Parents of a sleeping baby want to move about the house and garden and still hear the room. They need a small rechargeable receiver, the parent unit of an audio baby monitor, that clips to a pocket or waistband. It plays what the baby unit hears, lets the parent answer, and shows sound level, radio link and charge at a glance. Its controls (power, volume, talk) must be found by feel in the dark. Leaning on a wall or chair must not work any of them.

The baby unit exists already and sends digital sound at 868 MHz. Parents charge the receiver with the USB-C phone chargers they own. It is used dry, at 0 to 40 °C.

A regional nursery brand will sell 30,000 a year. The maker is a plastics moulder with an electronics line. Its moulds open in one straight pull, without slides, and assembly is by hand at benches.

| Need | Target or limit |
|---|---|
| Size, clip closed | at most 95 x 50 x 22 mm |
| Mass | at most 50 g |
| Cloth held | up to 2 mm thick; at least 1 N of grip on 1 mm |
| Hem passed | 4 mm thick, without damage |
| Force to work a control | 1 to 3 N |
| Hard thumb press on any control | 50 N, without damage |
| Pressed against a flat surface | nothing switches |
| Loudness | 70 dB at 0.5 m |
| Running time, mostly quiet room | at least 12 h |
| Recharge from 5 V | at most 4 h |
| Range on open ground | at least 200 m, within EN 300 220 |
| Factory cost | at most 12 euro, moulds included |

---

## What a pocket asks for

Depth and mass decide the layout, because the unit hangs from cloth. At 50 g it weighs 0.5 N, so the 1 N of grip is twice its weight. The hard load is a 50 N thumb, which must pass through small keys into a thin board. The radio needs a clear end of the case, away from cell and metal.

## Choices weighed

| Choice | Taken | Alternative | Why it loses |
|---|---|---|---|
| Energy | Flat lithium-polymer cell, 3 mm, 10 g | Two rechargeable AAA cells | 10.5 mm thick and about 12 g each: 19.8 + 7.5 = 27.3 mm deep and 42 - 10 + 24 = 56 g |
| Clip | One separate moulded blade | Hinged clip with steel spring | Adds a pin, a spring and their fitting, with more steel near the antenna |
| | | Blade moulded on the rear shell | The space under it needs a slide, or a window over the cell |
| Case joint | Four screws | Snap hooks | Hooks on closed walls are undercuts for a straight pull |
| Key to switch | 0.4 mm gap | Key resting on its plunger | Tolerances of 0.1 mm per piece add up to about 0.4 mm, more than the 0.3 mm stroke |

## Eighteen millimetres, layer by layer

The speaker lies in front of the board and the cell behind it. From the front, at the speaker: wall 1.6, cloth and squeezed foam 0.85, speaker 3.4, clear space 2.05, board 1.0, room for the cell to swell and the board to bend 1.1, cell and tape 3.1, wall 1.3, room for cloth 1.6, clip blade 1.7. That makes almost 18 mm.

The case is 85 mm long and 44 mm wide. The antenna coil lies across the top, almost 7 mm above the cell. The keys for power and volume are on one long side, the USB-C socket is on the other, and the talk key is on the front.

## A clip that is its own spring

The blade is 22 mm wide and lies in a channel in the back. It runs 59.5 mm from its root to a tooth that hooks behind a hem. Its section is 1.4 to 1.6 mm thick on average, with a second moment of about 7.5 mm⁴. In 30% glass-filled nylon (6 to 9 GPa, damp to dry) the rate is 3 x E x 7.5 / 59.5³ = 0.6 to 1.0 N/mm.

The tooth is moulded 1.2 mm beyond the floor that it presses on. On 1 mm of cloth it is therefore bent 2.2 mm and grips with 1.4 to 2.1 N when new. The same blade in ABS, at 2.2 GPa, would give 0.5 N.

Lifted 6 mm off the floor, the blade is bent 7.2 mm. The strain at its back is 3 x 7.2 x 1.0 / 59.5² = 0.6%, against about 1.2% allowed. The force is then up to 7 N at 62 mm from the two root screws, and the heel bears about 4.5 mm beyond them: 7 x (62 + 4.5) / 4.5 = 103 N, or about 50 N a screw. Ribs tie their bosses to the case screws and the crown.

## Keys that ignore a wall but not a thumb

The power button is flush, so a flat surface lying along the side does not push it in; a tilted one moves it by less than 0.2 mm, half of its gap. The talk key stands 0.2 mm proud, half of its gap. The rocker stands 0.5 mm proud, but a flat surface bears on both of its ends, and it must turn 3 degrees to reach a plunger.

Moulded pushers reach the side switches after 0.4 mm and bottom them after 0.7 mm. The talk key takes 0.65 mm. Foam blocks bring the side keys back across the gap, and a light coil spring returns the talk key. They lie beside the pushers, so the click does not depend on them. Stops in the front shell catch a side key 0.55 mm further in, if its switch gives way.

The board lies on ribs about 16 mm to each side of the talk switch, which carry a press there past the cell as long as the board bends less than 1.1 mm.

## Sound and light

The 23 mm speaker sits on a ledge that squeezes its 1 mm foam ring to 0.65 mm, which seals the cone's front from its back. Three studs, heat-staked over its rim, hold it without screws. Sound leaves through 37 holes of 1.2 mm. A silicone boot joins the microphone to its port, and one clear guide serves five lamps.

## Pieces, and what their making asks

| Piece | Material | Process | What it asks of the shape |
|---|---|---|---|
| Front and rear shells | ABS | Injection moulding | Key and socket openings run out to the seam; drafted ribs and bosses |
| Clip | PA6-GF30 | Injection moulding | Tooth along the pull, shoulder cored, gate on the hidden root |
| Button, rocker, talk key | ABS | Injection moulding | Hollow from behind, gates on hidden flanges |
| Light guide | Acrylic | Injection moulding, polished tool | Tapered pipes, gate on the flange |
| Microphone boot | Silicone | Compression moulding | Walls over 1 mm |
| Cloth, foam, cell tape | Polyester, soft foam, PET | Die-cut from adhesive sheet | Flat shapes |
| Talk spring | Stainless wire, 0.25 mm | Coiled | Closed ends |
| Shield can | Steel DC01, tinned | Progressive die | Open corners |
| Main board | FR4, 1 mm | Etched, placed and reflowed | Notch behind the side keys |

At 30,000 a year steel moulds pay, and the lack of slides keeps them cheap.

Bought parts are the speaker (8 ohm, 0.5 W), 450 mAh cell with protection and thermistor, 868 MHz helical antenna, microphone capsule, four tactile switches of 1.6 N, USB-C socket and screws.

## Order of assembly

1. Populate and test the board; push the boot over the capsule.
2. Lay the front shell face down. Bond in the light guide, cloth and foam ring, lay in the speaker and stake it.
3. Drop in the talk key and its spring. Lay the board over its two pegs and plug in the speaker.
4. Stick the foam blocks on button and rocker, and set both in their half openings.
5. Tape the cell into the rear shell and plug it in with the shell held open.
6. Close the case and drive four screws.
7. Seat the clip, which covers them, and drive its two screws.

## Check against the brief

| Target | Verdict |
|---|---|
| Size | Met: 85 x 44.5 x about 19.8 mm (18.3 as moulded, plus 1.5 at the tip when the tooth rests on its floor) |
| Mass | Met: 42 g |
| Cloth and grip | Cloth met by calculation: 2 mm goes more than 30 mm past the tooth. Grip not shown: 1.4 to 2.1 N on 1 mm when new, but the preloaded blade creeps; what is left at 40 °C must be worked out, and the blade thickened if it is under 1 N |
| 4 mm hem | Met by calculation: 0.6% strain even at 6 mm |
| Working force | Met by calculation: about 1.9 N on button and talk key, 2.4 N at the centre of the rocker's signs. Missed at the inner end of the plus, 4 mm from the rocker's middle: 2.4 x 5.4 / 4 = 3.2 N, so the rocker's pushers and switches must move inward |
| 50 N press | To be tested (see below); under the talk key the board clears a swollen cell by calculation: 1.1 - 0.5 - 0.3 = 0.3 mm |
| Flat surface | Met at nominal sizes for all three keys; to be tested on units at the limits of tolerance, where the talk key or a tilted press on the power button can reach the plunger; a key that switches there, or on a chair's edge, must sit lower |
| Found by feel | To be tested: the button has a sunk dot, the rocker a plus and minus; the talk key has no mark and may need one |
| Lamps | Not shown: how five share sound level, link and charge has to be settled |
| 0 to 40 °C | Not shown: running time has to be tested at 0 °C too |
| Loudness | To be tested |
| Running time | To be tested: 450 mAh / 25 mA = 18 h, if the estimated mean draw holds |
| Recharge | To be tested: 450 / 200 mA = 2.3 h, plus the final taper; a USB-C charger gives 5 V only with 5.1 kΩ from each CC contact to ground, which isn't in the model yet |
| Range, EN 300 220 | To be tested |
| Cost | Not costed; served by moulds without slides, a one-piece clip and a staked speaker; parts, labour and moulds must be priced |

The 50 N press has three doubtful places:
- **Side switch pegs.** Two pegs of 0.65 mm would see 50 / 0.66 = 76 MPa of shear if the solder took no share. Plastic pegs fail below that, so its share must be worked out, or the switches backed up.
- **Rocker.** Pressed at its middle, it puts about 35 MPa into its thinner trunnion. ABS yields at about 40, so this must be thicker, with a rounded root.
- **Board.** The talk key bends it by an estimated 0.5 mm. A cell swollen by 10% takes another 0.3 mm, and a lithium cell squeezed by the board can short and catch fire. Room of 0.6 mm would be 0.2 mm too little, so the rear shell is deep enough to leave 1.1 mm. The 0.3 mm to spare rests on the estimated bend, which the press test must confirm.

I accept these trade-offs:
- The gaps give every key 0.3 to 0.4 mm of soft travel before its switch.
- The clip is for cloth; a stiff belt does not fit under the blade.
- The clip screws end 2 mm behind the antenna coil, so its matching must be trimmed in the closed case.
- Long loud spells shorten the running time sharply.
- There is no water seal.

design.py (build123d, millimetres) builds the pieces and their assembly, and ends with product, the parts list, where each made piece names the folder of its shop programs. Its other words: bodies: what moves as one, the first standing still; joins: how the copies of a body hold; joints: a tree, each at 0 in the pose drawn; flexible: thin and springy; stops: copies that meet at the end of a range; followers: pushed along until they touch; springs: their two ends; cables: drawn only; order: each copy with the way it comes from, and how far; show: about six seconds of the product at work; stands: false if it is held, hung or bolted down; set: formed after fitting; bends: pressed aside as the other moves; limbs: a latch, tab or flap that bends as part of its piece; yearly: how many are made in a year; spec: the ratings, loads, sizes and flows of such a product.

FILE: design.py
from functools import cache
from math import asin, atan, cos, degrees, hypot, radians, sin, tan

from build123d import *


# The case lies about its centre: X toward the keys, Y up, Z toward the front, the seam at Z = 0.
LENGTH, FRONT, REAR = 85, 8.4, -8.7
WIDTH, CORNER_R, CROWN_R = 44, 14, 50
SIDE_BLEND, FRONT_BLEND, REAR_BLEND = 8.5, 10.5, 13
WALL, RIB, ROOT_R, DRAFT, PIN_DRAFT, PLAY = 1.6, 1, 0.4, 1, 0.6, 0.1
SEAM = 0.1
SKIRT, LIP, LIP_H, FIT = 0.9, 0.9, 1, 0.15  # FIT is the room a side between mouldings
INSIDE = FRONT - WALL

# Clip and its channel
CLIP_W, CHANNEL_Z, SEAT_R, NOSE_T = 22, -7.3, 7.5, 2.2
CLIP_Z, BEND_R, NOSE, NOSE_R, EDGE_R = -9.1, 8.5, 1.9, 31, 0.45
TIP_Y, TIP_Z, TIP_LEAD = -38.5, -8.2, 0.9
BEND_Y, BEND_Z = LENGTH / 2 - BEND_R, CLIP_Z + BEND_R
BEND = [(112, CROWN_R), (90, CROWN_R), (68, 44), (45, 39), (22, 41), (0, 52)]  # angle up from the back, camber radius
BLADE_STEP, BLADE_CAMBER, FLARE = 3, [68, 84, 95] + [100] * 22, 0.7  # the blade flattens and leans out toward its tip
ROOT_Y, BLADE_MID_Z, TIP_R, CLIP_LIFT = 30, -7.45, 8, 6
HOLLOW_Y, HOLLOW_W, HOLLOW_DEEP = 35.5, 12, 0.6
TOOTH_Y, TOOTH_W, TOOTH_L, RAMP, PRELOAD = -29.5, 11, 5, 35, 1.2
THROAT_Z, THROAT_END, DISH, DISH_R, RIDGE_R, FLOOR = -6, -31.4, (23, 53), 3, 1.2, 1.3  # room for cloth under and beside the blade

# Keys
KEY_D, KEY_GAP, KEY_DOME = 6.6, 0.2, 0.5
POWER_TOP, ROCKER_TOP = WIDTH / 2, WIDTH / 2 + 0.5  # the button is flush, so that leaning on it switches nothing
POWER_Y, ROCKER_Y, ROCKER_SPAN = 27.2, 9.1, 10.8
DOT_D, SIGN_L, SIGN_W, SIGN_DEEP, SIGN_SLOPE = 1.5, 2.8, 0.6, 0.45, 25
TALK_Y, TALK_D, TALK_TOP, TALK_DOME = 6.7, 7.4, FRONT + 0.2, 0.05  # a talk-back key on the front
KEY_WALL, FLANGE, KEY_BACK, KEY_SEAT, TALK_SEAT, STEM_D = 1.2, 1.2, 17.2, 18.7, 6.4, 2.4
TALK_FLANGE_D = 8.8  # it passes the head of the speaker's upper stake
POWER_FLANGE, FLANGE_R, LEDGE_Y, EAR_W, EAR_T, EAR_SPAN = (8.6, 6.9), 1.5, 2.3, 4.6, 1.1, 19.6
GATE_ROOM = 0.6  # beyond the rocker's ears, for the gate's vestige
PIVOT_X, PIVOT_D, PIVOT_END = 18, {FRONT: 1.8, REAR: 2.4}, 4.7  # unequal trunnions: the rocker goes in one way only
STOP_LAP, STOP_T, STOP_Z, GUIDE_X = 0.8, 0.9, 1.2, 15.5  # the keys' stops hang over the board; ledges and the cell's guides end at GUIDE_X
RELIEF, RELIEF_DEEP = 0.5, 1.4  # the rocker's opening grows longer inward, so that its ends can swing
STROKE, TALK_STROKE = 0.3, 0.25  # travel of the switches
PUSHER, PUSHER_L, PUSHER_Z, PUSHER_AT = (1.2, 1.6), 1.6, 1.5, 7  # moulded on the side keys; they reach over the board's edge
SWITCH_GAP = 0.4  # between each key at rest and its plunger: room for the scatter of mouldings, pegs, solder and switch
SPARE = 0.55  # a key bottoms on its switch; the stops lie further in by that scatter and the stroke's own
TRAVEL, TALK_TRAVEL = SWITCH_GAP + STROKE, SWITCH_GAP + TALK_STROKE
ARM, ARM_DROP = PUSHER_AT + PUSHER[0] / 2, PIVOT_X - KEY_BACK + PUSHER_L  # from the rocker's pivot to the edge that pushes
ROCK, ROCK_STOP = (degrees(asin((travel + ARM_DROP) / hypot(ARM, ARM_DROP)) - atan(ARM_DROP / ARM)) for travel in (TRAVEL, TRAVEL + SPARE))
CUSHION, CUSHION_Z = (2, 1.8, 3), -0.2  # soft foam at both ends of each side key, squeezed on the board's edge; the rocker's passes under its plungers
CUSHIONS = [(y + way * (span - CUSHION[0]) / 2, z) for y, z, span in ((POWER_Y, 0, POWER_FLANGE[0]), (ROCKER_Y, CUSHION_Z, EAR_SPAN)) for way in (1, -1)]
SPRING_D, SPRING_WIRE, SPRING_COILS, SPRING_FREE = 3.5, 0.25, 6, 7  # round the talk key's stem

# Board and switches
BOARD_T, BOARD_SIDE, BOARD_END, NOTCH_X, NOTCH_Y = 1, 2.2, 4.3, 14.7, -3
BOARD_Z = BOARD_T / 2
POSTS, PEGS, POST_D = [(7, 0.8), (-11, -2.5)], [(17.5, -18), (-17.5, 18)], 1.6  # posts keep the board flat, pegs locate it
TAB_X, TAB_W = 16.3, 4  # a tab of the board lies on a rib of the rear shell, and carries a press on the talk key
SIDE_SWITCH, SIDE_PLUNGER, PLUNGER_OUT = (3.5, 4.7, 1.65), (2.5, 2.6, 1.05), 1
SWITCH_PEG, SWITCH_PEG_PITCH, SWITCH_HOLE_D = (0.65, 0.5), 2.75, 0.75  # pegs take the thumb's push off the solder
PLUNGER_X = KEY_BACK - PUSHER_L - SWITCH_GAP
TOP_SWITCH, TOP_PLUNGER_D, TOP_SWITCH_H = (5.2, 5.2, 0.8), 2, 1.5
STEM_Z = BOARD_Z + TOP_SWITCH_H + SWITCH_GAP
SPRING_Z = BOARD_Z + TOP_SWITCH[2]
SPRING_L = TALK_TOP - WALL - SPRING_Z
SWITCH_X = PLUNGER_X - PLUNGER_OUT - SIDE_SWITCH[0] / 2
SWITCH_YS = [POWER_Y, ROCKER_Y + PUSHER_AT, ROCKER_Y - PUSHER_AT]
USB_X, USB_Y, USB_W, USB_H, USB_OVERHANG = -21.6, -10, 8.94, 3.26, 1.4  # shell of a USB-C receptacle, on the far side
USB_ROOM, SHUT_OFF = 0.6, 3  # room round it, and the lean of its opening's sides
PLUG_Y, CELL_PLUG_X, SPEAKER_PLUG_X, PLUG_PITCH = -34.8, 2.65, -3.25, 1.2  # JST ACH sockets on the board's back
ANTENNA_AT, ANTENNA_LEG, ANTENNA_HOLE_D, COIL_D, COIL_L, COIL_WIRE = (-12.5, 33.5), 5, 1.1, 5.5, 15, 0.8

# Shield can over the radio
CAN_AT, CAN, CAN_T, CAN_BEND_R, CAN_VENT_D = (-11.5, 6.5), (12.8, 13.8, 2.5), 0.3, 0.3, 1.5
CAN_SLOT, CAN_NOTCH, CAN_NOTCH_PITCH = 2.6, (2, 0.5), 6

# Screws
SCREW_D, PILOT_D, CLEAR_D, BOSS_D = 2, 1.6, 2.2, 4.4
CASE_SCREW_L, LOWER_SCREW, UPPER_SCREW, WELL_D, WELL_Z = 8, (8.5, -31.5), (7.7, 27.5), 4.1, -2
CASE_SCREWS = [(way * x, y) for way in (-1, 1) for x, y in (LOWER_SCREW, UPPER_SCREW)]
CLIP_SCREWS, CLIP_SCREW_Z, COUNTERBORE_D = [(way * 2.9, 32.5) for way in (-1, 1)], -7.5, 3.6
CLIP_SCREW_D, CLIP_SCREW_L, CLIP_PILOT_D, CLIP_CLEAR_D = 1.7, 6, 1.3, 1.9

# Speaker, lamps, microphone and cell
SPEAKER_Y, SPEAKER_D, SPEAKER_H, SPEAKER_RIM, MAGNET_D, TAG_X, TAG_Y = -12.5, 23, 3.4, 1.4, 12, 1.8, -8.5
CLOTH_T, GASKET_D, GASKET_BORE, FOAM_T, FOAM_FITTED, GRILLE_D, GRILLE_PITCH = 0.2, 21.8, 15.7, 1, 0.65, 1.2, 2.4
SPEAKER_Z = INSIDE - CLOTH_T - FOAM_FITTED
RING_Z = SPEAKER_Z - SPEAKER_RIM
STUD_D, STUD_R, STAKE_D, STAKE_H = 1.6, 12.6, 3.6, 0.6
SPEAKER_STUDS = [(STUD_R * cos(radians(a)), SPEAKER_Y + STUD_R * sin(radians(a))) for a in (90, 210, 330)]
LAMP_Y, LAMP_PITCH, LENS, LENS_RIM, LENS_FLANGE, PIPE_D, PIPE_Z = 18.5, 3.6, (17.4, 2.4), 1.5, 1.2, 2, 1.8
LAMP_XS = [LAMP_PITCH * k for k in range(-2, 3)]
MIC_Y, MIC_D, MIC_H, MIC_PORT_D = 26, 4, 1.3, 1.8
BOOT_D, BOOT_GRIP_D, BOOT_BORE, BOOT_SQUEEZE = 6, 3.7, 2.4, 1
CELL, CELL_Y, BAY_PLAY = (30, 52, 3), (LOWER_SCREW[1] + UPPER_SCREW[1]) / 2, 0.5  # size 303050, 2 longer with its protection board; it lies between the screw bosses
PAD, PAD_T, PAD_R = (22, 44), 0.1, 2
BAY_RIBS, BAY_RIB_L = [(-1, 10), (-1, -20), (1, -8), (1, -20)], 7  # side, place; two webs beside the rocker guide the cell too
CELL_Z = THROAT_Z + FLOOR + PAD_T  # which leaves 1.1 under the board, for the cell to swell and the board to bend

UP, DOWN = (Align.CENTER, Align.CENTER, Align.MIN), (Align.CENTER, Align.CENTER, Align.MAX)
UPRIGHT = Plane((0, 0, LENGTH / 2), x_dir=(0, -1, 0), z_dir=(-1, 0, 0)).location


def outline(side, end):
    """The case seen from the front, drawn in by so much at its sides and ends."""
    with BuildSketch() as plan:
        Rectangle(WIDTH - 2 * side, 2 * LENGTH)
        for way in (1, -1):
            with Locations((0, way * (LENGTH / 2 - end - CROWN_R + side))):
                Circle(CROWN_R - side, mode=Mode.INTERSECT)
        fillet(plan.vertices(), CORNER_R - side)
    return plan.sketch


@cache
def pebble(face, wall=0):
    """Half of the body, from the seam to the FRONT or REAR face, less a wall."""
    depth, blend = (face - wall, FRONT_BLEND) if face > 0 else (face + wall, REAR_BLEND)
    with BuildPart() as half:
        for angle in map(radians, range(0, 91, 10)):
            with BuildSketch(Plane.XY.offset(depth * sin(angle))):
                add(outline(*(b - (b - wall) * cos(angle) for b in (SIDE_BLEND, blend))))
        loft()
    return half.part


def lip(play=0):
    """The lip that locates the shells, or with play its rebate; it stops at the clip and at the socket."""
    with BuildSketch() as plan:
        add(outline(SKIRT + FIT - play, SKIRT + FIT - play))
        offset(amount=-LIP - 2 * play, mode=Mode.SUBTRACT)
        with Locations((0, LENGTH / 2)):
            Rectangle(CLIP_W + 3 * WALL - 4 * play, 12, mode=Mode.SUBTRACT)
        with Locations((-WIDTH / 2, USB_Y)):
            Rectangle(12, USB_W + 2 * WALL - 4 * play, mode=Mode.SUBTRACT)
    return plan.sketch


def seat(wall=0):
    """Side view of the channel's floor, on whose upper end the clip stands: up the back and over the crown."""
    with BuildSketch() as side:
        with Locations((LENGTH / 2 - NOSE_T - wall, CHANNEL_Z + wall)):
            RectangleRounded(2 * LENGTH, WIDTH, SEAT_R - wall, align=(Align.MAX, Align.MIN))
        split(bisect_by=Plane.ZX.offset(THROAT_Z + wall))
    return side.sketch


def channel(wall=0):
    """The room that the clip and the cloth under it take from the rear shell, plus a wall."""
    with BuildPart() as room:
        with BuildSketch():
            Rectangle(CLIP_W + 2 * (FIT + wall), LENGTH + 10)
        extrude(amount=-10, taper=-PIN_DRAFT)
        with BuildSketch(Plane.YZ):
            add(seat(wall))
            with Locations((THROAT_END - wall * tan(radians(RAMP / 2)), THROAT_Z + wall)):  # the floor rises to a sill below the tooth
                Rectangle(WIDTH, WIDTH, RAMP, align=(Align.MAX, Align.MIN))
        extrude(amount=WIDTH, both=True, mode=Mode.SUBTRACT)
        for depth in (0, 5):  # sloping sides lead the cloth round the blade's edges
            spread = wall * tan(radians(RAMP / 2)) + depth / tan(radians(RAMP))
            with BuildSketch(Plane.XY.offset(THROAT_Z + wall - depth)):
                RectangleRounded(*(size + 2 * spread for size in DISH), DISH_R + spread)
        loft(ruled=True)
    return room.part


def nose_recess():
    with BuildPart() as room:
        with BuildSketch(Plane.XZ.offset(NOSE_T - LENGTH / 2)):
            with Locations((0, NOSE - NOSE_R)):
                Circle(NOSE_R + FIT)
        extrude(amount=-2 * NOSE_T)
    return room.part


def key_openings():
    with BuildPart() as room:
        with BuildSketch(Plane.YZ.offset(KEY_SEAT - PLAY)):
            with Locations((POWER_Y, 0)):
                Circle(KEY_D / 2 + KEY_GAP)
        extrude(amount=5)
        for x, relief in ((KEY_SEAT, RELIEF), (WIDTH / 2 - RELIEF_DEEP, RELIEF), (WIDTH / 2 + PLAY, -PLAY * RELIEF / RELIEF_DEEP)):
            with BuildSketch(Plane.YZ.offset(x)), Locations((ROCKER_Y, 0)):
                SlotCenterToCenter(ROCKER_SPAN + 2 * relief, KEY_D + 2 * KEY_GAP)
        loft(ruled=True)
    return room.part


def usb_opening():
    with BuildPart() as room:
        with BuildSketch(Plane.YZ.offset(-WIDTH / 2 - 1)) as mouth:
            with Locations((USB_Y, BOARD_Z + USB_H + USB_ROOM)):
                Trapezoid(USB_W + 2 * USB_ROOM + ROOT_R, 6, 90 - SHUT_OFF, align=(Align.CENTER, Align.MAX))
            fillet(mouth.vertices().group_by(Axis.Y)[-1], 0.5)
        extrude(amount=5)
    return room.part


def pins(places, d, tip, root, mode=Mode.ADD):
    """Drafted bosses or cored holes: d across at the tip, wider toward the root."""
    length = abs(root - tip)
    with Locations(*[Plane((x, y, tip), z_dir=(0, 0, root - tip)) for x, y in places]):
        Cone(d / 2, d / 2 + length * tan(radians(PIN_DRAFT)), length, align=UP, mode=mode)


def rib(x, y, size, tip, root):
    """A drafted rib or pad of that size at its tip."""
    with BuildSketch(Plane.XY.offset(tip)) as top:
        with Locations((x, y)):
            Rectangle(*size)
    extrude(top.sketch, root - tip, taper=-DRAFT)


def round_roots(shell, z, diameters):
    """Fillets where bosses and rings of these diameters stand on the floor at z."""
    rings = shell.edges().filter_by(GeomType.CIRCLE).filter_by_position(Axis.Z, z - 0.001, z + 0.001)
    fillet([ring for ring in rings if ring.is_closed and any(abs(ring.radius - d / 2) < PLAY for d in diameters)], ROOT_R)


def key_webs(y, span, room, back_x, tip, face):
    """Two webs tied to the side wall, which flank a key of that span with room a side."""
    for way in (1, -1):
        rib((back_x + WIDTH / 2) / 2, y + way * (span / 2 + room + RIB / 2), (WIDTH / 2 - back_x, RIB), tip, face)


def key_stops(y, span, room, stop_x, reach):
    """Two webs of the front shell, with legs that catch the key at stop_x."""
    back_x = stop_x - (reach - STOP_Z) * tan(radians(DRAFT)) - STOP_T
    key_webs(y, span, room, back_x, STOP_Z, FRONT)
    for way in (1, -1):
        rib(back_x + STOP_T / 2, y + way * (span + room + RIB - STOP_LAP) / 2, (STOP_T, RIB + STOP_LAP + room), STOP_Z, FRONT)


def key_seats(face):
    """What each shell has for the side keys: the button's seat, the ledges that its flange slides on, and the rocker's bearing."""
    way, reach, lean = 1 if face > 0 else -1, POWER_FLANGE[1] / 2, tan(radians(DRAFT))
    rib(KEY_SEAT + WALL + lean * reach, POWER_Y, (2 * WALL, POWER_FLANGE[0] + RIB), 0, face)
    for y in (LEDGE_Y, -LEDGE_Y):
        rib((GUIDE_X + WIDTH / 2) / 2, POWER_Y + y, (WIDTH / 2 - GUIDE_X, RIB), way * (reach + FIT), face)
    pins([(PIVOT_X, ROCKER_Y)], PIVOT_D[face] + FIT + 2 * RIB, way * (KEY_D / 2 + KEY_GAP), face)


def make_front_shell(staked=True):
    collar_d, ring_d = TALK_D + 2 * (KEY_GAP + RIB), SPEAKER_D + 2 * (FIT + RIB)
    ear_x = PIVOT_X + (KEY_BACK - PIVOT_X) * cos(radians(ROCK_STOP)) - EAR_SPAN / 2 * sin(radians(ROCK_STOP))
    with BuildPart() as shell:
        key_seats(FRONT)
        key_stops(ROCKER_Y, EAR_SPAN, GATE_ROOM, ear_x, EAR_W / 2)
        key_stops(POWER_Y, POWER_FLANGE[0], KEY_GAP, KEY_BACK - TRAVEL - SPARE, POWER_FLANGE[1] / 2)
        rib(0, LENGTH / 2 - NOSE_T, (CLIP_W + 2 * WALL, 2 * FLOOR), 0, FRONT)  # wall under the clip's nose
        pins(CASE_SCREWS, BOSS_D, BOARD_Z, FRONT)
        pins(POSTS, POST_D, BOARD_Z, FRONT)
        pins([(0, SPEAKER_Y)], ring_d, RING_Z, FRONT)
        add(pebble(FRONT, WALL / 2), mode=Mode.INTERSECT)
        add(pebble(FRONT) - pebble(FRONT, WALL))
        round_roots(shell, INSIDE, (BOSS_D, POST_D, ring_d))
        pins([(0, TALK_Y)], collar_d, TALK_SEAT, INSIDE)
        pins(PEGS, POST_D, -BOARD_T, INSIDE - ROOT_R)
        pins(SPEAKER_STUDS, STUD_D + 2 * ROOT_R, RING_Z, INSIDE)
        pins([(0, SPEAKER_Y)], SPEAKER_D + 2 * FIT, SPEAKER_Z, RING_Z, Mode.SUBTRACT)  # the speaker's ledge sets the gasket's squeeze
        pins([(0, SPEAKER_Y)], GASKET_D + 2 * PLAY, INSIDE, SPEAKER_Z, Mode.SUBTRACT)
        with Locations(Pos(Z=RING_Z)), Locations(SPEAKER_STUDS):  # heat-staked over the speaker's rim
            if staked:
                Cylinder(STAKE_D / 2, STAKE_H, align=DOWN)
            else:
                Cylinder(STUD_D / 2, STAKE_H * (STAKE_D / STUD_D) ** 2, align=DOWN)
        with BuildSketch(Plane.XY.offset(-LIP_H)):
            add(lip())
        extrude(amount=LIP_H + 2.5)
        for opening in (key_openings(), usb_opening(), nose_recess()):
            add(opening, mode=Mode.SUBTRACT)
        pins(CASE_SCREWS, PILOT_D - PLAY, INSIDE, BOARD_Z, Mode.SUBTRACT)
        pins([(PIVOT_X, ROCKER_Y)], PIVOT_D[FRONT] + FIT, PIVOT_END + KEY_GAP, KEY_D / 2, Mode.SUBTRACT)
        with BuildSketch(Plane.XY.offset(TALK_SEAT)):  # talk key, lens, microphone port and grille
            with Locations((0, TALK_Y)):
                Circle(TALK_D / 2 + KEY_GAP)
            with Locations((0, LAMP_Y)):
                SlotOverall(*(size + 2 * FIT for size in LENS))
            with Locations((0, MIC_Y)):
                Circle(MIC_PORT_D / 2)
            with Locations((0, SPEAKER_Y)):
                Circle(GRILLE_D / 2)
            for ring in (1, 2, 3):
                with Locations((0, SPEAKER_Y)), PolarLocations(ring * GRILLE_PITCH, 6 * ring):
                    Circle(GRILLE_D / 2)
        extrude(amount=FRONT, mode=Mode.SUBTRACT)
    return shell.part


def make_rear_shell():
    across, top = UPPER_SCREW
    with BuildPart() as shell:
        add(channel(FLOOR))
        key_seats(REAR)
        key_webs(ROCKER_Y, EAR_SPAN, GATE_ROOM, GUIDE_X, 0, REAR)
        pins(CASE_SCREWS, WELL_D + 2 * RIB, -BOARD_Z, REAR)
        for way, y in BAY_RIBS:  # they guide the cell and carry the board
            rib(way * (CELL[0] / 2 + BAY_PLAY + RIB / 2), y, (RIB, BAY_RIB_L), -BOARD_Z, REAR)
        rib(TAB_X - RIB / 2, ROCKER_Y, (RIB, TAB_W), -BOARD_Z, REAR)
        pins(CLIP_SCREWS, BOSS_D, -BOARD_Z - 2 * FIT, REAR)
        rib(0, top, (2 * across, RIB), -BOARD_T, REAR)  # ribs tie the clip's bosses to the case screws and the crown
        for x, _ in CLIP_SCREWS:
            rib(x, (top + LENGTH / 2) / 2, (RIB, LENGTH / 2 - top), -BOARD_T, REAR)
        add(pebble(REAR, WALL / 2), mode=Mode.INTERSECT)
        add(pebble(REAR) - pebble(REAR, WALL))
        with BuildSketch():
            add(lip(FIT))
        extrude(amount=-LIP_H - FIT, mode=Mode.SUBTRACT)
        split(bisect_by=Plane.XY.offset(-SEAM), keep=Keep.BOTTOM)
        for opening in (channel(), key_openings()):
            add(opening, mode=Mode.SUBTRACT)
        ridges = shell.edges().filter_by_position(Axis.Z, REAR, REAR + ROOT_R).filter_by_position(Axis.Y, -ROOT_Y, ROOT_Y)
        fillet([ridge for ridge in ridges if abs(ridge.center().X) > DISH[0] / 2], RIDGE_R)
        pins(CASE_SCREWS, WELL_D, WELL_Z, REAR, Mode.SUBTRACT)
        pins(CASE_SCREWS, CLEAR_D, WELL_Z, 0, Mode.SUBTRACT)
        pins(CLIP_SCREWS, CLIP_PILOT_D, THROAT_Z, 0, Mode.SUBTRACT)
        pins([(PIVOT_X, ROCKER_Y)], PIVOT_D[REAR] + FIT, -PIVOT_END - KEY_GAP, -KEY_D / 2, Mode.SUBTRACT)
    return shell.part


def camber(radius):
    """A section across the clip, about the middle of its back, before its underside and edges are cut."""
    with BuildSketch() as section:
        Circle(radius, align=(Align.CENTER, Align.MIN))
        Rectangle(CLIP_W + 2, 7, mode=Mode.INTERSECT)
    return section.sketch


def under_clip():
    """Side view of all that lies under the clip: its seat, the gap under the blade, the lead-in."""
    with BuildSketch() as side:
        with BuildLine():
            ThreePointArc((TIP_Y + TIP_LEAD, TIP_Z), (0, BLADE_MID_Z), (ROOT_Y, CHANNEL_Z))
            Polyline((ROOT_Y, CHANNEL_Z), (ROOT_Y, 0), (-LENGTH, 0), (-LENGTH, TIP_Z - TIP_LEAD), (TIP_Y - PLAY, TIP_Z - TIP_LEAD))
            RadiusArc((TIP_Y - PLAY, TIP_Z - TIP_LEAD), (TIP_Y + TIP_LEAD, TIP_Z), 1.2 * TIP_LEAD)
        make_face()
        fillet(side.vertices().sort_by_distance((ROOT_Y, CHANNEL_Z))[0], RIB)
        add(seat())
    return side.sketch

def clip_hollow():
    """What is cored from under the clip's shoulder, to keep its wall even."""
    with BuildPart() as room:
        with BuildSketch(Plane.YZ):
            add(seat(-HOLLOW_DEEP))
            split(bisect_by=Plane.YZ.offset(HOLLOW_Y))
        extrude(amount=HOLLOW_W / 2, both=True)
    return room.part

def clip_tooth():
    """A bar that hooks under a hem, and three ramps that lead up to it. It is moulded PRELOAD beyond the throat's floor, on which it presses."""
    crest, root = THROAT_Z + PRELOAD, TIP_Z - ROOT_R
    with BuildPart() as tooth:
        rib(0, TOOTH_Y, (TOOTH_W, RIB), crest, root)
        for way in (-1, 0, 1):
            rib(way * (TOOTH_W - RIB) / 2, TOOTH_Y - TOOTH_L / 2, (RIB, TOOTH_L), crest, root)
        with BuildSketch(Plane.YZ) as side:
            with Locations((TOOTH_Y + RIB / 2, crest)):
                Trapezoid(TOOTH_L + RIB, crest - root, RAMP, 90 - DRAFT, align=Align.MAX)
            fillet(side.vertices().group_by(Axis.Y)[-1], 0.3)
        extrude(amount=TOOTH_W, both=True, mode=Mode.INTERSECT)
    return tooth.part


def make_clip():
    with BuildPart() as clip:
        for angle, radius in BEND:
            with BuildSketch(Pos(0, BEND_Y, BEND_Z) * Rot(X=90 + angle) * Pos(Y=-BEND_R)):
                add(camber(radius))
        for k, radius in enumerate(BLADE_CAMBER, 1):
            with BuildSketch(Pos(0, BEND_Y - k * BLADE_STEP, CLIP_Z - FLARE * (k / len(BLADE_CAMBER)) ** 2) * Rot(X=90)):
                add(camber(radius))
        loft()
        with BuildSketch() as plan:
            with Locations((0, TIP_Y)):
                Rectangle(CLIP_W, LENGTH, align=(Align.CENTER, Align.MIN))
            fillet(plan.vertices().group_by(Axis.Y)[0], TIP_R)
        extrude(amount=WIDTH, both=True, mode=Mode.INTERSECT)
        back = clip.faces().sort_by(SortBy.AREA)[-1]
        fillet(back.edges().filter_by(lambda edge: edge.center().Z < 0), EDGE_R)
        with BuildSketch(Plane.XZ):  # nose
            with Locations((0, NOSE - NOSE_R)):
                Circle(NOSE_R)
        extrude(amount=LENGTH, both=True, mode=Mode.INTERSECT)
        with BuildSketch(Plane.YZ):
            add(under_clip())
        extrude(amount=WIDTH, both=True, mode=Mode.SUBTRACT)
        add(clip_hollow(), mode=Mode.SUBTRACT)
        add(clip_tooth())
        pins(CLIP_SCREWS, COUNTERBORE_D, CLIP_SCREW_Z, CLIP_Z - 1, Mode.SUBTRACT)
        pins(CLIP_SCREWS, CLIP_CLEAR_D, THROAT_Z, CLIP_Z, Mode.SUBTRACT)
    return clip.part


def cap(d, height, dome, span=0):
    """A hollow key with a domed face, round or drawn out by span, standing on its rim."""
    r, lean = d / 2, (height - FLANGE) * tan(radians(PIN_DRAFT))
    with BuildSketch(Plane.YZ.offset(span / 2)) as section:
        with BuildLine():
            Polyline((0, height), (0, height - WALL), (r - KEY_WALL - lean, height - WALL), (r - KEY_WALL, 0), (r, 0), (r, FLANGE), (r - lean, height - dome))
            TangentArc((0, height), (r - lean, height - dome), tangent=(1, 0))
        make_face()
        fillet(section.vertices().sort_by(Axis.Y)[-2], 0.2)
    with BuildPart() as key:
        revolve(section.sketch, Axis((span / 2, 0, 0), (0, 0, -1)), 180 if span else 360)
        if span:
            extrude(section.sketch, span, dir=(-1, 0, 0))
            add(key.part, rotation=(0, 0, 180))
    return key.part


def make_power_button():
    height = POWER_TOP - KEY_BACK
    with BuildPart() as button:
        add(cap(KEY_D, height, KEY_DOME))
        with BuildSketch():
            RectangleRounded(*POWER_FLANGE, FLANGE_R)
            Circle((KEY_D - KEY_WALL) / 2, mode=Mode.SUBTRACT)
        extrude(amount=KEY_SEAT - KEY_BACK)
        rib(0, 0, (KEY_WALL + PLAY, KEY_D - KEY_WALL), 0, height - WALL)
        for way in (1, -1):  # two pushers, so that it goes in either way up
            rib(0, way * PUSHER_Z, PUSHER, -PUSHER_L, 0)
        with BuildSketch(Plane.XY.offset(height + PLAY)):
            Circle(DOT_D / 2)
        extrude(amount=-SIGN_DEEP, taper=SIGN_SLOPE, mode=Mode.SUBTRACT)
    return button.part


def make_volume_rocker():
    height = ROCKER_TOP - KEY_BACK
    with BuildPart() as rocker:
        add(cap(KEY_D, height, KEY_DOME, ROCKER_SPAN))
        with BuildSketch():  # ears
            RectangleRounded(EAR_SPAN, EAR_W, 0.5)
            SlotCenterToCenter(ROCKER_SPAN, KEY_D - KEY_WALL, mode=Mode.SUBTRACT)
        extrude(amount=EAR_T)
        for way, face in ((1, REAR), (-1, FRONT)):
            rib(way * PUSHER_AT, PUSHER_Z, PUSHER, -PUSHER_L, height - WALL)
            with BuildSketch(Plane.XZ.offset(way * PIVOT_END)):  # trunnion
                with Locations((0, PIVOT_X - KEY_BACK)):
                    Circle(PIVOT_D[face] / 2)
            extrude(amount=way * ((KEY_D - KEY_WALL) / 2 - PIVOT_END))
        for way, turn in ((1, 0), (1, 90), (-1, 90)):  # plus and minus, to be felt in the dark
            with BuildSketch(Pos(way * ROCKER_SPAN / 2, 0, height + PLAY)):
                Rectangle(SIGN_L, SIGN_W, turn)
            extrude(amount=-SIGN_DEEP, taper=SIGN_SLOPE, mode=Mode.SUBTRACT)
    return rocker.part


def make_talk_key():
    back = TALK_SEAT - FLANGE
    height = TALK_TOP - back
    with BuildPart() as key:
        add(cap(TALK_D, height, TALK_DOME))
        with BuildSketch():
            Circle(TALK_FLANGE_D / 2)
            Circle((TALK_D - KEY_WALL) / 2, mode=Mode.SUBTRACT)
        extrude(amount=FLANGE)
        pins([(0, 0)], STEM_D, STEM_Z - back, height - WALL)
    return key.part


def make_key_cushion():
    with BuildPart() as cushion:
        Box(*CUSHION, align=UP)
    return cushion.part


def make_talk_spring():
    with BuildPart() as spring:
        Cylinder(SPRING_D / 2, SPRING_L, align=UP)
        Hole(SPRING_D / 2 - SPRING_WIRE)
    return spring.part


def make_light_guide():
    with BuildPart() as guide:
        with BuildSketch():
            SlotOverall(*LENS)
        extrude(amount=WALL, taper=DRAFT)
        with BuildSketch():
            SlotOverall(*(size + 2 * LENS_RIM for size in LENS))
        extrude(amount=-LENS_FLANGE, taper=DRAFT)
        pins([(x, 0) for x in LAMP_XS], PIPE_D, PIPE_Z - INSIDE, -LENS_FLANGE)
    return guide.part


def make_microphone_boot():
    with BuildPart() as boot:
        Cylinder(BOOT_D / 2, INSIDE - BOARD_Z + BOOT_SQUEEZE, align=UP)
        Cylinder(BOOT_GRIP_D / 2, MIC_H + BOOT_SQUEEZE, align=UP, mode=Mode.SUBTRACT)  # it grips the capsule's side; the squeeze stays off its face
        Hole(BOOT_BORE / 2)
    return boot.part


def make_speaker_cloth():
    with BuildPart() as cloth:
        Cylinder(GASKET_D / 2, CLOTH_T, align=UP)
    return cloth.part


def make_speaker_gasket():
    with BuildPart() as gasket:
        Cylinder(GASKET_D / 2, FOAM_T, align=UP)
        Hole(GASKET_BORE / 2)
    return gasket.part


def make_cell_pad():  # double-sided tape
    with BuildPart() as pad:
        with BuildSketch():
            RectangleRounded(*PAD, PAD_R)
        extrude(amount=PAD_T)
    return pad.part


def make_main_board():
    with BuildPart() as board:
        with BuildSketch() as plan:
            add(outline(BOARD_SIDE, BOARD_END))
            with Locations((NOTCH_X, NOTCH_Y)):
                RectangleRounded(WIDTH, LENGTH, 1, align=Align.MIN, mode=Mode.SUBTRACT)
            with Locations((USB_X + USB_OVERHANG, USB_Y)):  # tongue under the socket
                RectangleRounded(4, USB_W + 2, 0.5, align=(Align.MIN, Align.CENTER))
            fillet(plan.vertices().sort_by_distance((USB_X, USB_Y))[2:4], 1)
            with Locations((TAB_X, ROCKER_Y)):
                RectangleRounded(TAB_W, TAB_W, 0.5, align=(Align.MAX, Align.CENTER))
            fillet(plan.vertices().sort_by_distance((NOTCH_X, ROCKER_Y)).filter_by_position(Axis.X, NOTCH_X - PLAY, NOTCH_X + PLAY)[:2], 1)
            with Locations([(SWITCH_X, y) for y in SWITCH_YS]), GridLocations(SWITCH_PEG_PITCH, 0, 2, 1):
                Circle(SWITCH_HOLE_D / 2, mode=Mode.SUBTRACT)
            for places, d in ((CASE_SCREWS, CLEAR_D), (PEGS, POST_D + FIT), ([ANTENNA_AT], ANTENNA_HOLE_D)):
                with Locations(places):
                    Circle(d / 2, mode=Mode.SUBTRACT)
        extrude(amount=BOARD_T)
    return board.part


def make_shield_can():
    length, width, height = CAN
    corner = CAN_BEND_R + CAN_T
    with BuildPart() as can:
        for plane, across, along in ((Plane.XZ, length, width), (Plane.YZ, width, length)):
            with BuildSketch(plane):
                RectangleRounded(across, 2 * height, corner, align=(Align.CENTER, Align.MIN))
                offset(amount=-CAN_T, mode=Mode.SUBTRACT)
                Rectangle(WIDTH, 2 * height, mode=Mode.INTERSECT)
            extrude(amount=along / 2 - corner, both=True)
        with BuildSketch(Plane.XZ, Plane.YZ):  # tracks pass under these notches
            with Locations((0, height)), GridLocations(CAN_NOTCH_PITCH, 0, 2, 1):
                Rectangle(CAN_NOTCH[0], 2 * CAN_NOTCH[1])
        extrude(amount=width, both=True, mode=Mode.SUBTRACT)
        with GridLocations(length, 0, 2, 1):  # where the can hangs on its strip
            Box(2 * corner, CAN_SLOT, 3 * height, mode=Mode.SUBTRACT)
        Hole(CAN_VENT_D / 2)
    return can.part


def make_side_switch():
    with BuildPart() as switch:
        Box(*SIDE_SWITCH, align=UP)
        with GridLocations(SWITCH_PEG_PITCH, 0, 2, 1):
            Cylinder(SWITCH_PEG[0] / 2, SWITCH_PEG[1], align=DOWN)
        with Locations((PLUNGER_X - SWITCH_X - SIDE_PLUNGER[0] / 2 - STROKE, 0, SIDE_SWITCH[2] / 2)):
            Box(*SIDE_PLUNGER, mode=Mode.SUBTRACT)
    return switch.part


def make_side_plunger():
    with BuildPart() as plunger:
        with Locations((PLUNGER_X - SWITCH_X - SIDE_PLUNGER[0] / 2, 0, SIDE_SWITCH[2] / 2)):
            Box(*SIDE_PLUNGER)
    return plunger.part


def make_top_switch():
    with BuildPart() as switch:
        Box(*TOP_SWITCH, align=UP)
        with Locations((0, 0, TALK_STROKE)):
            Cylinder(TOP_PLUNGER_D / 2, TOP_SWITCH_H, align=UP, mode=Mode.SUBTRACT)
    return switch.part


def make_top_plunger():
    with BuildPart() as plunger:
        with Locations((0, 0, TOP_SWITCH_H)):
            Cylinder(TOP_PLUNGER_D / 2, TOP_SWITCH_H - 2 * TALK_STROKE, align=DOWN)
    return plunger.part


def make_speaker():
    with BuildPart() as speaker:
        Cylinder(SPEAKER_D / 2, SPEAKER_RIM, align=DOWN)
        Cylinder(MAGNET_D / 2, SPEAKER_H, align=DOWN)
        Cylinder(GASKET_BORE / 2, 0.5, align=DOWN, mode=Mode.SUBTRACT)
        with Locations((0, TAG_Y, -SPEAKER_RIM)), GridLocations(2 * TAG_X, 0, 2, 1):
            Box(2, 2, 0.2, align=DOWN)
    return speaker.part


def make_antenna():
    with BuildPart() as antenna:
        with BuildSketch(Plane.YZ.offset(ANTENNA_LEG)), Locations((0, COIL_D / 2)):
            Circle(COIL_D / 2)
            Circle(COIL_D / 2 - COIL_WIRE, mode=Mode.SUBTRACT)
        extrude(amount=COIL_L)
        with BuildLine(Plane.XZ):
            FilletPolyline((0, -2 * BOARD_T), (0, COIL_WIRE), (ANTENNA_LEG + COIL_WIRE, COIL_WIRE), radius=COIL_WIRE)
        with BuildSketch(Plane.XY.offset(-2 * BOARD_T)):
            Circle(COIL_WIRE / 2)
        sweep()
    return antenna.part


def make_microphone():
    with BuildPart() as capsule:
        Cylinder(MIC_D / 2, MIC_H, align=UP)
    return capsule.part


def make_cell():
    with BuildPart() as cell:
        Box(*CELL, align=UP)
        fillet(cell.edges().filter_by(Axis.Y), 1)
    return cell.part


def make_screw(d, length):
    head_d, head_h = 1.9 * d, 0.83 * d
    with BuildPart() as screw:
        Cylinder(head_d / 2, head_h, align=UP)
        fillet(screw.edges().sort_by(Axis.Z)[-1], d / 3)
        Cylinder(d / 2, length, align=DOWN)
        chamfer(screw.edges().sort_by(Axis.Z)[0], d / 3)
        with Locations((0, 0, head_h)), PolarLocations(0, 2, angular_range=180):
            Box(d, d / 4, d / 2, align=DOWN, mode=Mode.SUBTRACT)
    return screw.part


def at(x, y, z):
    """A place in the case, which stands upright with its keys toward -y."""
    return UPRIGHT * Pos(x, y, z)


def spot(x, y, z):
    return list(at(x, y, z).position)


def wire(colour, *points):
    """A lead through (place, heading) pairs in the case."""
    return {"d": 0.8, "finish": f"{colour} plastic", "through": [["case", spot(*p), [-w, -u, v]] for p, (u, v, w) in points]}


if __name__ == "__main__":
    SIDEWAYS, TURNED_OVER = Plane.YZ.location, Rot(180, 0, 0)
    side_switch, side_plunger, cushion = make_side_switch(), make_side_plunger(), make_key_cushion()
    case_screw, clip_screw = make_screw(SCREW_D, CASE_SCREW_L), make_screw(CLIP_SCREW_D, CLIP_SCREW_L)
    assembly = Compound(children=[
        UPRIGHT * make_front_shell(),  # Front shell-1
        UPRIGHT * make_rear_shell(),  # Rear shell-1
        UPRIGHT * make_clip(),  # Clip-1
        at(KEY_BACK, POWER_Y, 0) * SIDEWAYS * make_power_button(),  # Power button-1
        at(KEY_BACK, ROCKER_Y, 0) * SIDEWAYS * make_volume_rocker(),  # Volume rocker-1
        *[at(KEY_BACK - CUSHION[2], y, z) * SIDEWAYS * cushion for y, z in CUSHIONS],  # Key cushion
        at(0, TALK_Y, TALK_SEAT - FLANGE) * make_talk_key(),  # Talk key-1
        at(0, TALK_Y, SPRING_Z) * make_talk_spring(),  # Talk spring-1
        at(0, LAMP_Y, INSIDE) * make_light_guide(),  # Light guide-1
        at(0, SPEAKER_Y, INSIDE - CLOTH_T) * make_speaker_cloth(),  # Speaker cloth-1
        at(0, SPEAKER_Y, INSIDE - CLOTH_T - FOAM_T) * make_speaker_gasket(),  # Speaker gasket-1
        at(0, SPEAKER_Y, SPEAKER_Z) * make_speaker(),  # Speaker-1
        at(0, 0, -BOARD_Z) * make_main_board(),  # Main board-1
        at(*CAN_AT, BOARD_Z + CAN[2]) * TURNED_OVER * make_shield_can(),  # Shield can-1
        at(*ANTENNA_AT, BOARD_Z) * make_antenna(),  # Antenna-1
        *[at(SWITCH_X, y, BOARD_Z) * side_switch for y in SWITCH_YS],  # Side switch
        *[at(SWITCH_X, y, BOARD_Z) * side_plunger for y in SWITCH_YS],  # Side plunger
        at(0, TALK_Y, BOARD_Z) * make_top_switch(),  # Top switch-1
        at(0, TALK_Y, BOARD_Z) * make_top_plunger(),  # Top plunger-1
        at(0, MIC_Y, BOARD_Z) * make_microphone(),  # Microphone-1
        at(0, MIC_Y, BOARD_Z) * make_microphone_boot(),  # Microphone boot-1
        at(0, CELL_Y, CELL_Z - PAD_T) * make_cell_pad(),  # Cell pad-1
        at(0, CELL_Y, CELL_Z) * make_cell(),  # Cell-1
        *[at(x, y, WELL_Z) * TURNED_OVER * case_screw for x, y in CASE_SCREWS],  # Case screw
        *[at(x, y, CLIP_SCREW_Z) * TURNED_OVER * clip_screw for x, y in CLIP_SCREWS],  # Clip screw
    ])

GREY, BACK, FORWARD, INWARD = "#5e6165 plastic", [1, 0, 0], [-1, 0, 0], [0, 1, 0]
SIDE_UNIT = "side-push tactile switch 4.7 x 3.5 x 1.65 with locating pegs, 1.6 N, 0.3 mm travel, 12 V 50 mA"
TOP_UNIT = "tactile switch 5.2 x 5.2 x 1.5, 1.6 N, 0.25 mm travel, 12 V 50 mA"
CLIP_OPEN = degrees(atan(CLIP_LIFT / (ROOT_Y - TOOTH_Y)))
LEAD_X, LEAD_Z, PLUG_Z, EDGE_Y = -13.5, CELL_Z + CELL[2] / 2, -BOARD_Z - 0.7, BOARD_END - LENGTH / 2
SWITCH_N, THUMB_N = 1.6, 50

product = {
    "name": "Audio baby monitor, parent unit",
    "yearly": 30000,
    "pieces": {
        "Front shell": {"folder": "front_shell", "material": "ABS", "finish": GREY, "set": True},
        "Rear shell": {"folder": "rear_shell", "material": "ABS", "finish": GREY},
        "Clip": {"folder": "clip", "material": "PA6-GF30", "finish": GREY, "flexible": True},  # only its cambered blade flexes, 1.4 to 1.6 in mean section; the root is stiff
        "Power button": {"folder": "power_button", "material": "ABS", "finish": GREY},
        "Volume rocker": {"folder": "volume_rocker", "material": "ABS", "finish": GREY},
        "Talk key": {"folder": "talk_key", "material": "ABS", "finish": GREY},
        "Key cushion": {"folder": "key_cushion", "material": "foam", "finish": "black foam"},
        "Talk spring": {"folder": "talk_spring", "material": "stainless steel 304", "finish": "steel"},
        "Light guide": {"folder": "light_guide", "material": "acrylic", "finish": "clear"},
        "Microphone boot": {"folder": "microphone_boot", "material": "silicone", "finish": "black rubber"},
        "Speaker cloth": {"folder": "speaker_cloth", "material": "fabric", "finish": "black fabric"},
        "Speaker gasket": {"folder": "speaker_gasket", "material": "foam", "finish": "black foam"},
        "Cell pad": {"folder": "cell_pad", "material": "PET", "finish": "white plastic"},
        "Main board": {"folder": "main_board", "material": "FR4", "finish": "green plastic"},
        "Shield can": {"folder": "shield_can", "material": "steel DC01", "finish": "tin"},
        "Side switch": {"bought": SIDE_UNIT, "finish": "steel", "grams": 0.06},
        "Side plunger": {"bought": SIDE_UNIT, "finish": "black plastic", "grams": 0.01},
        "Top switch": {"bought": TOP_UNIT, "finish": "steel", "grams": 0.06},
        "Top plunger": {"bought": TOP_UNIT, "finish": "brass", "grams": 0.02},
        "Speaker": {"bought": "speaker 23 x 3.4, 8 ohm 0.5 W, with leads and 2-pin plug", "finish": "black plastic", "grams": 3},
        "Antenna": {"bought": "helical antenna SW868-TH13, 868 MHz, 50 ohm", "finish": "copper", "grams": 0.7},
        "Microphone": {"bought": "electret microphone capsule 4 x 1.3, surface mount, 2 V 0.5 mA", "finish": "brass", "grams": 0.1},
        "Cell": {"bought": "lithium-polymer cell 303050, 3.7 V 450 mAh, with protection circuit, 10k NTC thermistor and 3-pin plug", "finish": "aluminium", "grams": 10},
        "Case screw": {"bought": f"TAPPING {SCREW_D}x{CASE_SCREW_L}"},
        "Clip screw": {"bought": f"TAPPING {CLIP_SCREW_D}x{CLIP_SCREW_L}"},
    },
    "bodies": {
        "case": ["Front shell-1"], "key": ["Talk key-1"],
        "button": ["Power button-1", "Key cushion-1", "Key cushion-2"], "rocker": ["Volume rocker-1", "Key cushion-3", "Key cushion-4"],
        "power plunger": ["Side plunger-1"], "plus plunger": ["Side plunger-2"], "minus plunger": ["Side plunger-3"], "talk plunger": ["Top plunger-1"],
    },
    "joins": [
        ["Light guide-1", "Front shell-1", "glue"],
        ["Front shell-1", "Speaker-1", "stake"],
        ["Speaker cloth-1", "Front shell-1", "glue"], ["Speaker gasket-1", "Speaker cloth-1", "glue"],  # self-adhesive rims
        ["Cell pad-1", "Rear shell-1", "glue"], ["Cell-1", "Cell pad-1", "glue"],  # self-adhesive faces that peel off
        *[[f"Key cushion-{k}", key, "glue"] for k, key in enumerate(2 * ["Power button-1"] + 2 * ["Volume rocker-1"], 1)],  # self-adhesive
        ["Microphone boot-1", "Microphone-1", "press"],  # stretched 8% over the capsule and squeezed between board and wall
        *[[part, "Main board-1", "solder"] for part in ("Side switch-1", "Side switch-2", "Side switch-3", "Top switch-1", "Shield can-1", "Microphone-1", "Antenna-1")],
    ],

    "joints": [
        {"name": "power", "type": "slide", "on": "case", "moves": "button", "at": spot(KEY_SEAT, POWER_Y, 0), "axis": INWARD, "range": [0, TRAVEL]},
        {"name": "volume", "type": "hinge", "on": "case", "moves": "rocker", "at": spot(PIVOT_X, ROCKER_Y, 0), "axis": [-1, 0, 0], "range": [-ROCK, ROCK]},
        {"name": "talk", "type": "slide", "on": "case", "moves": "key", "at": spot(0, TALK_Y, INSIDE), "axis": BACK, "range": [0, TALK_TRAVEL]},
        *[{"name": f"{name} switch", "type": "slide", "on": "case", "moves": f"{name} plunger", "at": spot(PLUNGER_X, y, BOARD_Z + SIDE_SWITCH[2] / 2), "axis": INWARD, "range": [0, STROKE]}
          for name, y in zip(("power", "plus", "minus"), SWITCH_YS)],
        {"name": "talk switch", "type": "slide", "on": "case", "moves": "talk plunger", "at": spot(0, TALK_Y, BOARD_Z + TOP_SWITCH_H), "axis": BACK, "range": [0, TALK_STROKE]},
    ],
    "stops": [  # a key's flange seats in the shell, and its stroke ends where its switch bottoms
        {"joint": "power", "at": 0, "between": ["Power button-1", "Front shell-1"]},
        {"joint": "power", "at": TRAVEL, "between": ["Power button-1", "Side plunger-1"]},
        {"joint": "volume", "at": ROCK, "between": ["Volume rocker-1", "Side plunger-2"]},
        {"joint": "volume", "at": -ROCK, "between": ["Volume rocker-1", "Side plunger-3"]},
        {"joint": "talk", "at": 0, "between": ["Talk key-1", "Front shell-1"]},
        {"joint": "talk", "at": TALK_TRAVEL, "between": ["Talk key-1", "Top plunger-1"]},
    ],
    "followers": [  # each switch's dome returns its plunger; cushions and spring take the keys on across the gap, to rest
        {"joint": "power switch", "between": ["Side plunger-1", "Power button-1"], "toward": -1},
        {"joint": "plus switch", "between": ["Side plunger-2", "Volume rocker-1"], "toward": -1},
        {"joint": "minus switch", "between": ["Side plunger-3", "Volume rocker-1"], "toward": -1},
        {"joint": "talk switch", "between": ["Top plunger-1", "Talk key-1"], "toward": -1},
    ],
    "bends": [[f"Key cushion-{k}", "Main board-1"] for k in (1, 2, 3, 4)],  # foam bumpers, drawn at their free thickness
    "springs": [{"copy": "Talk spring-1", "from": ["case", spot(0, TALK_Y, SPRING_Z)], "to": ["key", spot(0, TALK_Y, SPRING_Z + SPRING_L)]}],
    "limbs": [{"name": "clip blade", "of": "Clip-1", "box": [[-CLIP_W, TIP_Y - 1, CLIP_Z - 2], [CLIP_W, ROOT_Y - RIB, -BOARD_Z]],
               "at": spot(0, ROOT_Y - RIB, (CLIP_Z + CHANNEL_Z) / 2), "axis": [0, -1, 0], "range": [0, CLIP_OPEN]}],  # it bends along its whole length
    "cables": [
        *[wire(colour,  # the cell's leads run round a boss: long enough to plug in with the rear shell held open
               ((LEAD_X + k, CELL_Y - CELL[1] / 2, LEAD_Z), (0, -1, 0)), ((LEAD_X + 2 + 0.7 * k, EDGE_Y + 2.8 + 0.7 * k, LEAD_Z), (1, -1, 0)),
               ((0, EDGE_Y + 0.2 + k, LEAD_Z + 0.3), (1, 0, 0)), ((CELL_PLUG_X - k * PLUG_PITCH, PLUG_Y - 2, PLUG_Z), (0, 1, 0)))
          for k, colour in enumerate(("red", "black", "yellow"), -1)],
        *[wire(colour,  # the speaker's leads fold round the board's end, and are plugged in once it lies in place
               ((way * TAG_X, SPEAKER_Y + TAG_Y, RING_Z - 0.4), (0, -1, -0.3)), ((2 + way, -30, 3), (0, -1, 0)),
               ((x, EDGE_Y - 0.6, 0), (0, 0, -1)), ((x, PLUG_Y - 2, PLUG_Z), (0, 1, 0)))
          for colour, way in (("red", 1), ("black", -1)) for x in [SPEAKER_PLUG_X + way * PLUG_PITCH / 2]],
    ],
    "order": [
        {"group": "board", "steps": [  # switches, can, capsule and antenna are soldered with the board's other parts
            {"put": ["Main board-1"]},
            *[{"put": [f"Side switch-{k}", f"Side plunger-{k}"], "from": FORWARD, "travel": 10} for k in (1, 2, 3)],
            *[{"put": parts, "from": FORWARD, "travel": 10} for parts in (["Top switch-1", "Top plunger-1"], ["Shield can-1"], ["Microphone-1"], ["Antenna-1"], ["Microphone boot-1"])],
        ]},
        {"group": "back", "steps": [{"put": ["Rear shell-1"]}, *[{"put": [part], "from": FORWARD, "travel": 15} for part in ("Cell pad-1", "Cell-1")]]},
        *[{"group": name, "steps": [{"put": [key]}, {"put": [f"Key cushion-{k}" for k in pair], "from": INWARD, "travel": 5}]}
          for name, key, pair in (("button", "Power button-1", (1, 2)), ("rocker", "Volume rocker-1", (3, 4)))],
        {"put": ["Front shell-1"]},
        *[{"put": parts, "from": BACK, "travel": 25} for parts in (
            ["Light guide-1"], ["Speaker cloth-1"], ["Speaker gasket-1"], ["Speaker-1"], ["Talk key-1"], ["Talk spring-1"],
            ["@board"], ["@button"], ["@rocker"], ["@back"], [f"Case screw-{k}" for k in (1, 2, 3, 4)], ["Clip-1"], ["Clip screw-1", "Clip screw-2"])],
    ],
    "show": [
        {"move": {"power": TRAVEL}, "seconds": 0.6}, {"light": True, "seconds": 0.6}, {"move": {"power": 0}, "seconds": 0.3},
        {"move": {"volume": ROCK}, "seconds": 0.5}, {"move": {"volume": -ROCK}, "seconds": 0.8}, {"move": {"volume": 0}, "seconds": 0.4},
        {"move": {"talk": TALK_TRAVEL}, "seconds": 0.4}, {"move": {"talk": 0}, "seconds": 0.4},
        {"move": {"clip blade": CLIP_OPEN}, "seconds": 1.2}, {"move": {"clip blade": 0}, "seconds": 0.8},
    ],
    "stands": False,  # it is held, or hangs by its clip
    "spec": {
        "size": [18.3, ROCKER_TOP + WIDTH / 2, LENGTH], "grams": 42, "volts": 3.7, "run_hours": 12,  # hours of listening to a mostly quiet room
        "work": [{"drive": drive, "by": "finger", "out": f"{out} switch", "travel": travel, "newtons": SWITCH_N} for drive, out, travel in (
            ("power", "power", STROKE), ("volume", "plus", STROKE), ("volume", "minus", STROKE), ("talk", "talk", TALK_STROKE))],
        "loads": [{"on": "Volume rocker-1", "newtons": THUMB_N, "way": INWARD, "at": spot(ROCKER_TOP, ROCKER_Y + ROCKER_SPAN / 2, 0)},
                  *[{"joint": key, "newtons": THUMB_N} for key in ("power", "volume", "talk")]],
    },
}
